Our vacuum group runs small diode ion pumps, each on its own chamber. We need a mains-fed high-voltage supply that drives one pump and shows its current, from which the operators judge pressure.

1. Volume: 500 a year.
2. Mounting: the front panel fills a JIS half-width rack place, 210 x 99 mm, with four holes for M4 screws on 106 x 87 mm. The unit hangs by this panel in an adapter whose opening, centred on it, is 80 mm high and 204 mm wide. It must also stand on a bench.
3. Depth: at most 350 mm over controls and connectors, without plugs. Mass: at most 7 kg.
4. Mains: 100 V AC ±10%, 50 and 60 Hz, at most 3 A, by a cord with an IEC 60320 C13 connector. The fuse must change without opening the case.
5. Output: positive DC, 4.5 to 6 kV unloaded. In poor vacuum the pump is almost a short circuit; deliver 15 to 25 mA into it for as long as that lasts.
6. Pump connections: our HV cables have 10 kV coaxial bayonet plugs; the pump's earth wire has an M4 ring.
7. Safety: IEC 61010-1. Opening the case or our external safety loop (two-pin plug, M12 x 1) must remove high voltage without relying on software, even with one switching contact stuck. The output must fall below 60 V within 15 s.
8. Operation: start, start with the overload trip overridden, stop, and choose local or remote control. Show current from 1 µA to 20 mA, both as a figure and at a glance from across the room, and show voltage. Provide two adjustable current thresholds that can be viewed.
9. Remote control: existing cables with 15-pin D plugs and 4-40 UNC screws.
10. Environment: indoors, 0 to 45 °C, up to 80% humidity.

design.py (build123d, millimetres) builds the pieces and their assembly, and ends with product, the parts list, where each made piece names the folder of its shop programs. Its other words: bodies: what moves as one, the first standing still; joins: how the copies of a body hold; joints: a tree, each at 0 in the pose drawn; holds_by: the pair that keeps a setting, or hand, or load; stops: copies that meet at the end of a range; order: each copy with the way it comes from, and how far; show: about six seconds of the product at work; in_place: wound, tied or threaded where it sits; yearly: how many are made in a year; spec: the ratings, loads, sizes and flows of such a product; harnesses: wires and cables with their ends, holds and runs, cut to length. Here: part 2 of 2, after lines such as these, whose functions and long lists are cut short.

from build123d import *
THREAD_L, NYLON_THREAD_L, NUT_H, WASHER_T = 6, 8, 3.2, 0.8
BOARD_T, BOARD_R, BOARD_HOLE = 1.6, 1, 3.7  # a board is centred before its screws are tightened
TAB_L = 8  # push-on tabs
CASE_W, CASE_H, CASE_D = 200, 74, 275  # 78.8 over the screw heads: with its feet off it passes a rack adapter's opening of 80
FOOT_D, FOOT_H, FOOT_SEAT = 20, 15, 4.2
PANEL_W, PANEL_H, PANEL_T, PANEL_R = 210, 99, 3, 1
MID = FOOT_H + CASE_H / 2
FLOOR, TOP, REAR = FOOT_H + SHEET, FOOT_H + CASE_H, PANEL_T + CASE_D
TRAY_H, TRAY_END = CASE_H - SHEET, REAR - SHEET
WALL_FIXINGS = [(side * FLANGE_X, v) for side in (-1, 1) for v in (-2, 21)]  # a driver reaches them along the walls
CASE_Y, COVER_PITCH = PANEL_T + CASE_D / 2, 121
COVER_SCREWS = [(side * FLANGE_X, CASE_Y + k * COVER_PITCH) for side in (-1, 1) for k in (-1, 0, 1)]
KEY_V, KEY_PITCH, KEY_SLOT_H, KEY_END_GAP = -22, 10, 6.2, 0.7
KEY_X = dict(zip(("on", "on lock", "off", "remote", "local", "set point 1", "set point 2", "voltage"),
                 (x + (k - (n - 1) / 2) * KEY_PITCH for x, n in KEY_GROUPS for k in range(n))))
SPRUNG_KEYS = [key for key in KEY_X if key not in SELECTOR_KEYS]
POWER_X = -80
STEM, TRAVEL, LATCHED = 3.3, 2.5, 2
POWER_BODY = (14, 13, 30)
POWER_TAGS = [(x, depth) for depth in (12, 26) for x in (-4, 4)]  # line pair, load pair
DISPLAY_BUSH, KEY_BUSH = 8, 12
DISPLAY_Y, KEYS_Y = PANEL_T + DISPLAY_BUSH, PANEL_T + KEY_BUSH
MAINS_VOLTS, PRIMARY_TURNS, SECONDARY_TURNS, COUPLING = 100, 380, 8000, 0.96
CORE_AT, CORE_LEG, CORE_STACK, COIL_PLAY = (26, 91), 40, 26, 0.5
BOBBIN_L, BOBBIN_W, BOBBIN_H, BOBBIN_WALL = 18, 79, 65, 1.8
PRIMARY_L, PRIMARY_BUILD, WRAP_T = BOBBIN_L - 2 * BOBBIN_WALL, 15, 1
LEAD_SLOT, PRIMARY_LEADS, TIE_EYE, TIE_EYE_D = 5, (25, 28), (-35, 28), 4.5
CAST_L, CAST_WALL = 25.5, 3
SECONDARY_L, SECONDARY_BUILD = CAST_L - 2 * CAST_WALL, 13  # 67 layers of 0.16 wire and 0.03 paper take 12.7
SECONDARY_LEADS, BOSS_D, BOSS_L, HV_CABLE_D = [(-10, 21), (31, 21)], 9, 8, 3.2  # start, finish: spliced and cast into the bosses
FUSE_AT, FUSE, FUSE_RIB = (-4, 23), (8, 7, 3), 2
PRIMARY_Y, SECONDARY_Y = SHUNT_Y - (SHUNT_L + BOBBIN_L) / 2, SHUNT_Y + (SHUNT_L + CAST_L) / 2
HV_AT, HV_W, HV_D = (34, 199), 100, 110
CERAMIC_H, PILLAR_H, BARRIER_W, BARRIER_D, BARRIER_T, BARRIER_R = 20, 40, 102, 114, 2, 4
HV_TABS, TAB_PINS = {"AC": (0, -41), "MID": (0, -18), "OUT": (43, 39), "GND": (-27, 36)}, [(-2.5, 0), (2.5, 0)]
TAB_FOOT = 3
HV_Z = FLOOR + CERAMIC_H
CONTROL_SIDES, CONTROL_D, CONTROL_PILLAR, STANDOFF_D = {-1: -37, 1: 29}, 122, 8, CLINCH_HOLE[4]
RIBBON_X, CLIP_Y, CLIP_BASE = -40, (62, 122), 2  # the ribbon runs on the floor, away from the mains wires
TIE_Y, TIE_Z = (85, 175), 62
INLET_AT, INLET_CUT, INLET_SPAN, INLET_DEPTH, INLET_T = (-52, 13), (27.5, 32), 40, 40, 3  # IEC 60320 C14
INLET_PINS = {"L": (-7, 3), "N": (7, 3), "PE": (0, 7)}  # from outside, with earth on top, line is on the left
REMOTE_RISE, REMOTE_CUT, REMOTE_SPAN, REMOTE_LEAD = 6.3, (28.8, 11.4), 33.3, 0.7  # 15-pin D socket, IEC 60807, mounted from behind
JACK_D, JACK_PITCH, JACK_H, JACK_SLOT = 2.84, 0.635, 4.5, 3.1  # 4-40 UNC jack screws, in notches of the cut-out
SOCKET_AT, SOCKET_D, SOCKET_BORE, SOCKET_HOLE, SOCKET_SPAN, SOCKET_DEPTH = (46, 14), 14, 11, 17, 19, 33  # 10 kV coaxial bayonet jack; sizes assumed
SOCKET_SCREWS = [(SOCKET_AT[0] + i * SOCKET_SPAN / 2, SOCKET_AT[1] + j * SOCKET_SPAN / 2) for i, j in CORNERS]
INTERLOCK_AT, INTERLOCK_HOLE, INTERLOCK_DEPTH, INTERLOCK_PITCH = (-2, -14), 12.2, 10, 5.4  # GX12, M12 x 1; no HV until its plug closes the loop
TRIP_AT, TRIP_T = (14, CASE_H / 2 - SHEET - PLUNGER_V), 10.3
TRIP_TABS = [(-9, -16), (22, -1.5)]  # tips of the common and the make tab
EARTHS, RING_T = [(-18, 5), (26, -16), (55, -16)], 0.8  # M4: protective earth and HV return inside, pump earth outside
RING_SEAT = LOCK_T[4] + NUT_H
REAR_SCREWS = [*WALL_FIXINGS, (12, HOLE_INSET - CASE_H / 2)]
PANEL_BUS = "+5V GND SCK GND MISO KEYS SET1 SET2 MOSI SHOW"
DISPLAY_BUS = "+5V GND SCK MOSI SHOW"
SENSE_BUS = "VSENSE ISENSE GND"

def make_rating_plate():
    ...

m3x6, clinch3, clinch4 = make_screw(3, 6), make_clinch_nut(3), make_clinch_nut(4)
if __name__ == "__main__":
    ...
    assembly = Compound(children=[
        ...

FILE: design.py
        Location((0, CASE_Y, TOP)) * make_rating_plate(),  # Rating plate-1
        *[Location((*at, TOP)) * m3x6 for at in COVER_SCREWS],  # Cover screw
    ])


def each(name, count):
    return [f"{name}-{k + 1}" for k in range(count)]


def made(folder, material, finish):
    return {"folder": folder, "material": material, "finish": finish}


def bought(name, material, finish, grams, *threads):
    return {"bought": name, "material": material, "finish": finish, "grams": grams, "threads": list(threads)}


def thread(z0, z1, at=(0, 0), male=False, d=3, pitch=0.5):
    return {"male": male, "d": d, "pitch": pitch, "from": [*at, z0], "to": [*at, z1]}


def joined(how, host, *copies):
    return [[copy, host, how] for copy in copies]


def put(way, travel, *copies):
    return {"put": list(copies), "from": way, "travel": travel}


def reached(name, places, back, rise=0):
    """Steps for fasteners that come in from above, round the top flanges."""
    return [{"put": [copy], "path": [[0, back, rise], [-x / 5, 0, 0], [0, 0, TOP]]} for copy, (x, _) in zip(each(name, len(places)), places)]


def tucked(copy, aside):
    """A step for what is lowered between the top flanges and pushed under one."""
    return {"put": [copy], "path": [[0, 0, 5], [aside, 0, 0], [0, 0, TOP]]}


def group(name, first, *steps):
    return {"group": name, "steps": [{"put": [first]}, *steps]}


def header(name, ref, **more):
    return {"board": f"{name} board-1", "ref": ref, **more}


def terminals(on, by, out, *pins):
    return {"on": on, "by": by, "out": out, "at": [sum(axis) / len(pins) for axis in zip(*pins)],
            "pins": {str(k): pin for k, pin in enumerate(pins, 1)}}


def link(name, start, way, end, after="Panel nut-4", **more):
    """A harness without branches."""
    return {"name": name, "after": after, "ends": {"a": start, "b": end}, "runs": [["a", *way, "b"]], **more}


def pin_to_pin(nets, size, colours, amps):
    return [[net, f"a.{k}", f"b.{k}", f"{size} {colour}", amps] for k, (net, colour) in enumerate(zip(nets.split(), colours.split()), 1)]


def hv_lead(net):
    return [{"kind": "1x0.5 HV silicone cable 10 kV", "d": HV_CABLE_D, "from": "a", "to": "b", "cores": [[net, "1", "1", "red", 0.05]]}]


ABOVE, BELOW, FRONT, BACK, LEFT, RIGHT = (0, 0, 1), (0, 0, -1), (0, -1, 0), (0, 1, 0), (-1, 0, 0), (1, 0, 0)
BUTTONS = {**{key: (f"Key cap-{k}", f"Key stem-{k}", f"Key switch-{k}") for k, key in enumerate(SPRUNG_KEYS, 1)},
           "remote": ("Key cap-7", "Selector stem-1", "Selector switch-1"),
           "local": ("Key cap-8", "Selector stem-2", "Selector switch-1"),
           "power": ("Power cap-1", "Power stem-1", "Power switch-1")}
STROKES = {key: [-LATCHED, TRAVEL - LATCHED] if key == "remote" else [0, TRAVEL] for key in BUTTONS}
KEY_SWITCH = "PCB push switch 8.5 x 8.5, momentary, spring return, long stem, 4 N, 50 V 0.5 A"
SELECTOR = "PCB push switch, two interlocked latching stations at 10 mm, 3 N, 50 V 0.5 A"
POWER_SWITCH = "latching push-push mains switch, two poles, 250 V 5 A, 5 N, with bracket, 2.8 mm tabs"
COVER_SWITCH = "snap-action microswitch V3, plunger, normally open, gold contacts, 30 V 0.1 A"
DIGIT = "seven-segment LED digit 10 mm, red, common cathode"
HV_SOCKET = "coaxial HV bayonet jack 10 kV, square flange, recessed contact"
INTERLOCK = "round panel socket M12 x 1, 2 pins, 125 V 5 A"
UNC = {"d": JACK_D, "pitch": JACK_PITCH}
LAMPS = [*each("Status LED", 6), *each("Unit LED", 5), "Power LED-1"]

# Wiring
MAINS_WIRE = "AWG20 600 V"
INLET_TABS = [(INLET_AT[0] - x, REAR - INLET_DEPTH - TAB_L / 2, MID + INLET_AT[1] + v) for x, v in INLET_PINS.values()]
SWITCH_TAGS = [(POWER_X + x, KEYS_Y + depth, MID + KEY_V + POWER_BODY[1] / 2 + TAB_L - 2) for x, depth in POWER_TAGS]
PRIMARY_ENDS = [(CORE_AT[0], PRIMARY_Y + PRIMARY_L / 2, MID + v) for v in PRIMARY_LEADS]
FUSE_ENDS = [(CORE_AT[0] + FUSE_AT[0] - FUSE[0] / 2, SECONDARY_Y - (CAST_L + FUSE[2]) / 2, MID + FUSE_AT[1] + v) for v in (-2, 2)]
SECONDARY_ENDS = [(CORE_AT[0] + x, SECONDARY_Y + SECONDARY_L / 2, MID + v) for x, v in SECONDARY_LEADS]
BOARD_TABS = {net: terminals(f"Board tab-{k}", "spade 4.8", ABOVE, (HV_AT[0] + x, HV_AT[1] + y, HV_Z + BOARD_T + TAB_FOOT + TAB_L / 2))
              for k, (net, (x, y)) in enumerate(HV_TABS.items(), 1)}  # all receptacles are insulated and lock on their tabs
TRIP_TAGS = [(TRIP_AT[0] - x, TRAY_END - TRIP_T / 2, MID + TRIP_AT[1] + v) for x, v in TRIP_TABS]
LOOP_CUPS = [(INTERLOCK_AT[0] + side * INTERLOCK_PITCH / 2, TRAY_END - INTERLOCK_DEPTH, MID + INTERLOCK_AT[1]) for side in (-1, 1)]
EARTH_RINGS = [{"on": f"Earth stud-{k}", "by": "ring M4", "at": (x, TRAY_END - RING_SEAT, MID + v), "out": ABOVE, "row": FRONT}
               for k, (x, v) in enumerate(EARTHS[:2], 1)]
HARNESSES = [
    link("Protective earth", terminals("Mains inlet-1", "spade 4.8", FRONT, INLET_TABS[2]), [105, (-40, 209, 79), (-25, 230, 79)], EARTH_RINGS[0],
         after="Jack screw-2", wires=pin_to_pin("PE", "AWG18 600 V", "green-yellow", 0)),
    link("Mains", terminals("Mains inlet-1", "spade 4.8", FRONT, *INLET_TABS[:2]), [70, "tie2", 90, "tie1", 70],
         terminals("Power switch-1", "spade 2.8", ABOVE, *SWITCH_TAGS[:2]), wires=pin_to_pin("L N", MAINS_WIRE, "black white", 1.4),
         holds={f"tie{k}": {"tie": f"Tie mount-{k}", "at": (8 - CASE_W / 2, y, TIE_Z), "along": FRONT} for k, y in enumerate(TIE_Y, 1)}),
    link("Switched mains", terminals("Power switch-1", "spade 2.8", ABOVE, *SWITCH_TAGS[2:]), [50], header("Control", "J1"),
         wires=pin_to_pin("L1 N1", MAINS_WIRE, "black white", 1.4)),
    {"name": "Primary", "after": "Panel nut-4",
     "ends": {"board": header("Control", "J4", keyed="red housing"), "fuse": terminals("Thermal fuse-1", "lead", LEFT, *FUSE_ENDS),
              "coil": {**terminals("Primary winding-1", "lead", BACK, *PRIMARY_ENDS), "fitted_in_place": True}},
     "holds": {"tie": {"tie": "Bobbin-1", "at": (CORE_AT[0] + TIE_EYE[0], PRIMARY_Y + BOBBIN_L / 2 + 3, MID + TIE_EYE[1] + TIE_EYE_D / 2), "along": RIGHT}},
     "runs": [{"via": ["board", 75, "tie"], "cover": "sleeve"}, ["tie", 43, "coil"], ["tie", 33, "fuse"]],
     "wires": [[net, start, end, f"{MAINS_WIRE} {colour}", 1.2] for net, start, end, colour in (
         ("L3", "board.1", "fuse.1", "brown"), ("L4", "fuse.2", "coil.1", "brown"), ("N1", "board.2", "coil.2", "white"))]},
    {"name": "Interlocks", "after": "Panel nut-4",
     "ends": {"board": header("Control", "J5"), "socket": terminals("Interlock socket-1", "solder", FRONT, *LOOP_CUPS),
              "common": terminals("Cover switch-1", "solder", BELOW, TRIP_TAGS[0]), "make": terminals("Cover switch-1", "solder", LEFT, TRIP_TAGS[1])},
     "holds": {"fork": {"at": (-22, 258, 46), "along": RIGHT}},
     "runs": [["board", 26, "fork", 27, "socket"], ["fork", 60, "common"], ["fork", 44, (-12, 266, 60), "make"]],
     "wires": [[net, f"board.{k}", end, "AWG26 orange", 0.07]
               for k, (net, end) in enumerate((("+12V", "common.1"), ("COVER", "make.1"), ("COVER", "socket.1"), ("LOOP", "socket.2")), 1)]},
    *[link(f"Secondary {name}", terminals("Secondary winding-1", "lead", BACK, (x, y, z)), [BOSS_L, "boss", length], BOARD_TABS[net],
           holds={"boss": {"by": "Secondary casting-1", "at": (x, y + BOSS_L, z), "along": BACK}}, cables=hv_lead(net))
      for (x, y, z), (name, net, length) in zip(SECONDARY_ENDS, (("start", "MID", 72), ("finish", "AC", 57)))],
    link("HV output", terminals("HV contact-1", "solder", FRONT, (SOCKET_AT[0], TRAY_END - SOCKET_DEPTH, MID + SOCKET_AT[1])), [56],
         {**BOARD_TABS["OUT"], "after": "Jack screw-2"}, after="HV contact-1", cables=hv_lead("OUT")),
    link("Pump earth", BOARD_TABS["GND"], [60], EARTH_RINGS[1], after="Jack screw-2", wires=pin_to_pin("GND", "AWG20", "green", 0.02)),
    link("Sense", header("HV", "J4"), [50], header("Control", "J6"), wires=pin_to_pin(SENSE_BUS, "AWG26", "violet white black", 0.02)),
    link("Key link", header("Key", "J2"), [60], header("Display", "J1"), after="Front screw-11",
         wires=pin_to_pin(DISPLAY_BUS, "AWG26", "red black yellow green blue", 0.35)),
    link("Panel ribbon", header("Key", "J1", exit=BELOW, after="Panel nut-4"), [48, "clip1", 60, "clip2", 44],
         header("Control", "J2", exit=FRONT, after="Control screw-8"), after="Ribbon clip-2",
         holds={f"clip{k}": {"by": f"Ribbon clip-{k}", "at": (RIBBON_X, y, FLOOR + CLIP_BASE + 0.55), "along": BACK, "row": RIGHT}
                for k, y in enumerate(CLIP_Y, 1)},
         cables=[{"kind": "ribbon 10-way", "from": "a", "to": "b",
                  "cores": [[net, str(k), str(k), "grey", 0.35 if k < 3 else 0.01] for k, net in enumerate(PANEL_BUS.split(), 1)]}]),
]

product = {
    "name": "Ion pump controller",
    "yearly": 500,
    "pieces": {
        "Tray": made("tray", "steel DC01", "zinc steel"),
        "Cover": made("cover", "steel DC01", "zinc steel"),
        "Rear panel": made("rear_panel", "steel DC01", "zinc steel"),
        "Rating plate": made("rating_plate", "aluminium 5052-H32", "aluminium"),
        "Front panel": made("front_panel", "aluminium 5052-H32", "#b9b6a5 paint"),
        "Scale plate": made("scale_plate", "acrylic", "#bab5aa plastic"),
        "Digit window": made("digit_window", "acrylic", "clear"),
        "Bar window": made("bar_window", "acrylic", "clear"),
        "Key cap": made("key_cap", "ABS", "#807e79 plastic"),
        "Power cap": made("power_cap", "ABS", "black plastic"),
        "Display board": made("display_board", "FR4", "green"),
        "Key board": made("key_board", "FR4", "green"),
        "Control board": made("control_board", "FR4", "green"),
        "HV board": made("hv_board", "FR4", "green"),
        "HV barrier": made("hv_barrier", "PC V0", "clear"),
        "Capacitor pad": made("capacitor_pad", "foam", "dark grey foam"),
        "E core": made("e_core", "electrical steel M400-50A", "varnished steel"),
        "I core": made("i_core", "electrical steel M400-50A", "varnished steel"),
        "Magnetic shunt": made("magnetic_shunt", "electrical steel M400-50A", "varnished steel"),
        "Shunt shim": made("shunt_shim", "aramid paper", "#e8dfc0 paper"),
        "Bobbin": made("bobbin", "PBT-GF30 V0", "black plastic"),
        "Primary winding": made("primary_winding", "copper winding", "copper"),
        "Secondary winding": made("secondary_winding", "copper winding", "copper"),
        "Secondary former": made("secondary_former", "insulation winding", "#c9c08a plastic"),
        "Secondary casting": made("secondary_casting", "cast epoxy", "#7a3322 plastic"),
        "Coil wrap": made("coil_wrap", "insulation winding", "#d9b53c plastic"),
        "Core rail": made("core_rail", "steel DC01", "zinc steel"),

        "Digit": bought(DIGIT, "PBT", "#3c3a42 plastic", 1.2),
        "Digit LED segments": bought(DIGIT, "epoxy", "#8b898e plastic", 0.1),
        "LED bar": bought("LED bar array, 10 segments, green, 25.4 x 10", "PBT", "#1b4d3c plastic", 2.5),
        "Status LED": bought("rectangular indicator LED 5 x 2, red, 0.02 W, on spacer", "epoxy", "#38222a plastic", 0.3),
        "Unit LED": bought("flat-top indicator LED 2 mm, red, 0.02 W, on spacer", "epoxy", "#38222a plastic", 0.2),
        "Power LED": bought("rectangular indicator LED 5 x 2, green, 0.02 W, on spacer", "epoxy", "#173a22 plastic", 0.3),
        "Trimmer": bought("25-turn cermet trimmer 10k, top adjust", "PBT", "#1c2c58 plastic", 1),
        "Key switch": bought(KEY_SWITCH, "PA6", "black plastic", 1),
        "Key stem": bought(KEY_SWITCH, "acetal (POM)", "white plastic", 0.2),
        "Selector switch": bought(SELECTOR, "PA6", "black plastic", 2.5),
        "Selector stem": bought(SELECTOR, "acetal (POM)", "white plastic", 0.2),
        "Power switch": bought(POWER_SWITCH, "PA6", "black plastic", 14),
        "Power stem": bought(POWER_SWITCH, "acetal (POM)", "white plastic", 0.4),
        "Cover switch": bought(COVER_SWITCH, "PBT", "black plastic", 6),
        "Cover plunger": bought(COVER_SWITCH, "PBT", "red plastic", 0.1),
        "Control transformer": bought("potted PCB transformer EI 42, 100 V to 14 V, 10 VA, with thermal fuse and screw holes", "PA6", "#2c4a7a plastic", 230),
        "Thermal fuse": bought("thermal fuse 125 C, 250 V 5 A, insulated body and leads", "ceramic steatite", "white ceramic", 0.6),
        "Board tab": bought("PCB push-on tab 4.8 x 0.8, two pins", "brass", "tin", 0.4),
        "HV boot": bought("silicone insulating boot, 11 to 3.2, 10 kV", "silicone", "red rubber", 1.5),
        "HV capacitor": bought("film capacitor 0.22 uF 4 kV, leads 37.5 apart", "PBT", "#b3261e plastic", 38),
        "Mains inlet": bought("IEC appliance inlet C14 with line filter and fuse T3.15 A, screwed, 4.8 mm tabs", "PA6", "black plastic", 55),
        "Remote socket": bought("D-sub 15 socket, right-angle PCB, 4-40 UNC inserts", "PBT", "black plastic", 11,
                                *[{**thread(0, 0, **UNC), "from": [x, 0, REMOTE_RISE], "to": [x, -THREAD_L, REMOTE_RISE]} for x in (-REMOTE_SPAN / 2, REMOTE_SPAN / 2)]),
        "HV socket": bought(HV_SOCKET, "brass", "nickel", 28, *[thread(0, -4, (x - SOCKET_AT[0], v - SOCKET_AT[1])) for x, v in SOCKET_SCREWS]),
        "HV insulator": bought(HV_SOCKET, "PTFE", "white plastic", 9),
        "HV contact": bought(HV_SOCKET, "brass", "gold", 1),
        "Interlock socket": bought(INTERLOCK, "zinc", "nickel", 6, thread(0, 9.5, male=True, d=12, pitch=1)),
        "Interlock nut": bought("panel nut M12 x 1", "brass", "nickel", 1, thread(0, 2, d=12, pitch=1)),
        "Jack screw": bought("D-sub jack screw 4-40 UNC x 4.5 + 6", "brass", "nickel", 1, thread(0, -THREAD_L, male=True, **UNC), thread(JACK_H, 1, **UNC)),
        "Ceramic standoff": bought(f"steatite standoff 10 x {CERAMIC_H}, M3 inserts", "ceramic steatite", "white ceramic", 5,
                                   thread(0, NYLON_THREAD_L), thread(CERAMIC_H, CERAMIC_H - NYLON_THREAD_L)),
        "Nylon pillar": bought("nylon male-female hexagon standoff M3 x 40 + 8", "PA6", "white plastic", 1.4,
                               thread(0, -NYLON_THREAD_L, male=True), thread(PILLAR_H, PILLAR_H - NYLON_THREAD_L)),
        "Weld stud": bought("weld stud M3 x 6, ISO 13918 PT, AlMg3", "aluminium 5052-H32", "aluminium", 0.2, thread(1.5, THREAD_L, male=True)),
        **{name: bought(f"tapped weld stud 5 x {length}, M3, ISO 13918 IT, AlMg3", "aluminium 5052-H32", "aluminium", 0.4, thread(length, length - THREAD_L))
           for name, length in (("Short weld bush", DISPLAY_BUSH), ("Long weld bush", KEY_BUSH))},
        "Foot": bought(f"rubber foot {FOOT_D} x {FOOT_H} with moulded-in washer, screw hole M4, 9 kg", "rubber", "black rubber", 4.5),
        "Tie mount": bought("self-adhesive cable tie mount 19 x 19", "PA6", "white plastic", 0.8),
        "Ribbon clip": bought("self-adhesive flat cable clamp, 10-way, snap lid", "PA6", "white plastic", 0.9),
        **{f"{use} washer": bought("large washer ISO7093 M3, 9 x 0.8", "steel", "zinc steel", 0.3) for use in ("Panel", "Switch")},
        **{f"{use} washer": bought("toothed lock washer DIN 6798 A, M4", "spring steel", "zinc steel", 0.2) for use in ("Toothed", "Terminal")},
        "Panel lock washer": bought("toothed lock washer DIN 6798 A, M3", "spring steel", "zinc steel", 0.05),
        **{f"{use} screw": {"bought": "ISO7045 M3x6"} for use in ("Cover", "Rear", "Front", "Control", "Standoff", "Socket")},
        "Unit screw": {"bought": "TAPPING 2.9x9.5"},
        "Barrier screw": {"bought": "ISO7045 M3x8"},
        "Foot screw": {"bought": "ISO7045 M4x10"},
        "Rail screw": {"bought": "ISO7380 M4x8"},  # set with thread lock
        "Core screw": {"bought": "ISO7045 M4x40"},
        "Switch screw": {"bought": "ISO7045 M3x16"},
        "Inlet screw": {"bought": "ISO10642 M3x8"},
        "Earth stud": {"bought": "ISO7045 M4x12"},
        **{f"{use} clinch nut": {"bought": "CLINCH M3"} for use in ("Cover", "Rear", "Inlet")},
        **{f"{use} clinch nut": {"bought": "CLINCH M4"} for use in ("Foot", "Core", "Rail")},
        **{f"{use} nut": {"bought": "ISO4032 M3"} for use in ("Panel", "Switch")},
        **{f"{use} nut": {"bought": "ISO4032 M4"} for use in ("Earth", "Terminal")},
        "Board standoff": bought("self-clinching standoff M3 x 8, wide barrel 5.4, through thread", "steel", "zinc steel", 1, thread(CONTROL_PILLAR, 0)),
    },
    "bodies": {"case": ["Tray-1"], **{f"{key} key": [cap_, stem] for key, (cap_, stem, _) in BUTTONS.items()}},
    "joins": [
        # Clinch nuts and standoffs are pressed until the sheet flows into their undercut
        *joined("press", "Tray-1", *each("Cover clinch nut", 6), *each("Rear clinch nut", 5), *each("Foot clinch nut", 4), *each("Board standoff", 8)),
        *joined("press", "Rear panel-1", *each("Inlet clinch nut", 2)),
        *[[f"{use} clinch nut-{k + 1}", f"Core rail-{k // 2 + 1}", "press"] for use in ("Core", "Rail") for k in range(4)],
        *[[cap_, stem, "press"] for cap_, stem, _ in BUTTONS.values()],
        *joined("weld", "Front panel-1", *each("Weld stud", 4), *each("Short weld bush", 4), *each("Long weld bush", 7)),  # capacitor discharge
        *joined("glue", "Scale plate-1", "Front panel-1", "Digit window-1", "Bar window-1"),
        *joined("glue", "Tray-1", *each("Tie mount", 2), *each("Ribbon clip", 2)),
        ["HV boot-1", "HV insulator-1", "press"],
        ["Rating plate-1", "Cover-1", "glue"],
        ["Capacitor pad-1", "HV barrier-1", "glue"],
        ["I core-1", "E core-1", "weld"],  # pressed shut in a jig; a TIG seam across the stack at each outer leg
        *[["Secondary casting-1", f"Secondary {insert}-1", "overmould"] for insert in ("former", "winding")],
        ["Thermal fuse-1", "Secondary casting-1", "glue"],
        *joined("glue", "E core-1", *each("Shunt shim", 2)),
        *[[f"Magnetic shunt-{k}", other, "glue"] for k in (1, 2) for other in (f"Shunt shim-{k}", "Bobbin-1", "Secondary casting-1")],
        *joined("glue", "Primary winding-1", "Bobbin-1", "Coil wrap-1"),
        *joined("solder", "Display board-1", *each("Digit", 4), *each("LED bar", 5), *LAMPS),
        *joined("solder", "Key board-1", *each("Key switch", 6), "Selector switch-1", *each("Trimmer", 2)),
        *joined("solder", "HV board-1", *each("HV capacitor", 2), *each("Board tab", 4)),
        *joined("solder", "Control board-1", "Control transformer-1", "Remote socket-1"),
    ],
    # Power, remote and local latch at LATCHED only, and remote and local free each other; each is a slide of its own
    "joints": [{"name": key, "type": "slide", "on": "case", "moves": f"{key} key", "at": [KEY_X.get(key, POWER_X), KEYS_Y, MID + KEY_V],
                "axis": BACK, "range": STROKES[key], **({} if key in SPRUNG_KEYS else {"holds_by": [stem, switch]})}
               for key, (_, stem, switch) in BUTTONS.items()],
    "stops": [{"joint": key, "at": end, "between": [stem, switch]} for key, (_, stem, switch) in BUTTONS.items() for end in STROKES[key]],
    "order": [
        {"put": ["Tray-1"]},
        put(BELOW, 10, *each("Board standoff", 8)),
        *reached("Cover clinch nut", COVER_SCREWS, 0, -5),
        *reached("Rear clinch nut", REAR_SCREWS, -10),
        put(ABOVE, 90, *each("Foot clinch nut", 4), *each("Ribbon clip", 2)),
        put(RIGHT, 20, *each("Tie mount", 2)),
        put(BELOW, 20, *each("Foot", 4)),
        put(BELOW, 20, *each("Foot screw", 4)),

        group("primary", "Bobbin-1", *[{"put": [copy], "in_place": "wound"} for copy in ("Primary winding-1", "Coil wrap-1")]),
        group("secondary", "Secondary former-1",
              {"put": ["Secondary winding-1"], "in_place": "wound"},
              {"put": ["Secondary casting-1"], "in_place": "poured"},
              put(FRONT, 10, "Thermal fuse-1")),
        *[group(f"rail {k}", f"Core rail-{k}", put(BELOW, 8, *each("Core clinch nut", 2 * k)[-2:]), put(ABOVE, 8, *each("Rail clinch nut", 2 * k)[-2:]))
          for k in (1, 2)],
        group("transformer", "E core-1",
              put(FRONT, 80, "@secondary"),
              put(FRONT, 40, *each("Shunt shim", 2)),
              put(FRONT, 40, *each("Magnetic shunt", 2)),
              put(FRONT, 30, "@primary"),
              put(FRONT, 20, "I core-1"),
              put(BELOW, 30, "@rail 1"),
              put(BELOW, 30, "@rail 2"),
              put(ABOVE, 60, *each("Core screw", 4))),
        tucked("@transformer", -1),
        put(BELOW, 20, *each("Rail screw", 4)),
        group("control", "Control board-1", put(ABOVE, 20, "Control transformer-1", "Remote socket-1"), put(BELOW, 20, *each("Unit screw", 2))),
        tucked("@control", 2),
        put(ABOVE, 90, *each("Control screw", 8)),
        put(ABOVE, 90, *each("Ceramic standoff", 4)),
        put(BELOW, 20, *each("Standoff screw", 4)),
        group("doubler", "HV board-1", put(ABOVE, 20, *each("HV capacitor", 2), *each("Board tab", 4))),
        put(ABOVE, 70, "@doubler"),
        put(ABOVE, 70, *each("Nylon pillar", 4)),

        group("rear", "Rear panel-1",
              put(FRONT, 10, *each("Inlet clinch nut", 2)),
              put(BACK, 60, "Mains inlet-1"),
              put(FRONT, 40, "HV socket-1", "HV insulator-1", "HV contact-1"),
              put(FRONT, 20, "HV boot-1", "Interlock socket-1", "Earth stud-3"),
              put(BACK, 20, "Switch washer-1", *each("Earth stud", 2)),
              put(FRONT, 20, "Cover switch-1", "Cover plunger-1"),
              put(BACK, 20, *each("Inlet screw", 2), *each("Socket screw", 4), *each("Switch screw", 2), "Interlock nut-1"),
              put(FRONT, 20, *each("Switch nut", 2), *each("Toothed washer", 2)),
              put(FRONT, 20, *each("Earth nut", 2)),
              *[put(BACK, 20, f"{name}-3") for name in ("Toothed washer", "Earth nut", "Terminal washer", "Terminal nut")]),
        put(BACK, 70, "@rear"),
        put(BACK, 30, *each("Rear screw", 5), *each("Jack screw", 2)),
        *reached("Terminal washer", EARTHS[:2], -12),
        *reached("Terminal nut", EARTHS[:2], -12),

        group("display", "Display board-1",
              *[put(FRONT, 20, f"Digit-{k}", f"Digit LED segments-{k}") for k in (1, 2, 3, 4)],
              *[put(FRONT, 20, copy) for copy in each("LED bar", 5)],
              put(FRONT, 20, *LAMPS)),
        group("keys", "Key board-1",
              put(FRONT, 20, *each("Trimmer", 2)),
              *[put(FRONT, 20, *BUTTONS[key][1:]) for key in SPRUNG_KEYS],
              put(FRONT, 20, "Selector switch-1", *each("Selector stem", 2)),
              *[put(FRONT, 20, copy) for copy in each("Key cap", 8)]),
        {"group": "mains switch", "steps": [{"put": ["Power switch-1", "Power stem-1"]}, put(FRONT, 20, "Power cap-1")]},
        group("front", "Front panel-1",
              put(BACK, 20, *each("Weld stud", 4), *each("Short weld bush", 4), *each("Long weld bush", 7)),
              put(FRONT, 10, "Scale plate-1"),
              put(BACK, 20, "Digit window-1", "Bar window-1"),
              put(BACK, 30, "@display"),
              put(BACK, 30, "@keys"),
              put(BACK, 40, "@mains switch"),
              put(BACK, 40, *each("Front screw", 11))),
        put(FRONT, 60, "@front"),
        *reached("Panel washer", WALL_FIXINGS, 28),
        *reached("Panel lock washer", WALL_FIXINGS, 28),
        *reached("Panel nut", WALL_FIXINGS, 28),

        group("barrier", "HV barrier-1", put(BELOW, 10, "Capacitor pad-1")),
        put(ABOVE, 30, "@barrier"),
        put(ABOVE, 30, *each("Barrier screw", 4)),
        put(ABOVE, 20, "Cover-1"),
        put(ABOVE, 20, *each("Cover screw", 6), "Rating plate-1"),
    ],
    "harnesses": HARNESSES,
    "show": [
        {"move": {"power": TRAVEL}, "seconds": 0.6},
        {"move": {"power": LATCHED}, "light": True, "seconds": 0.6},
        {"move": {"local": LATCHED, "remote": -LATCHED}, "seconds": 0.8},
        *[{"move": {key: depth}, "seconds": 0.5} for key in ("on lock", "on", "voltage", "set point 1", "set point 2", "off") for depth in (TRAVEL, 0)],
    ],
    "spec": {
        "volts": MAINS_VOLTS, "watts": 60, "range_c": [0, 45], "size": [PANEL_W, None, MID + PANEL_H / 2], "grams": 5600,
        "mates": [["Front panel-1", "JIS half-rack panel 210 x 99"], ["Mains inlet-1", "IEC 60320 C14"], ["HV socket-1", "10 kV coaxial bayonet jack"],
                  ["Remote socket-1", "D-sub 15"], ["Jack screw-1", "4-40 UNC"], ["Interlock socket-1", "M12x1"], ["Earth stud-3", "M4"]],
    },
}
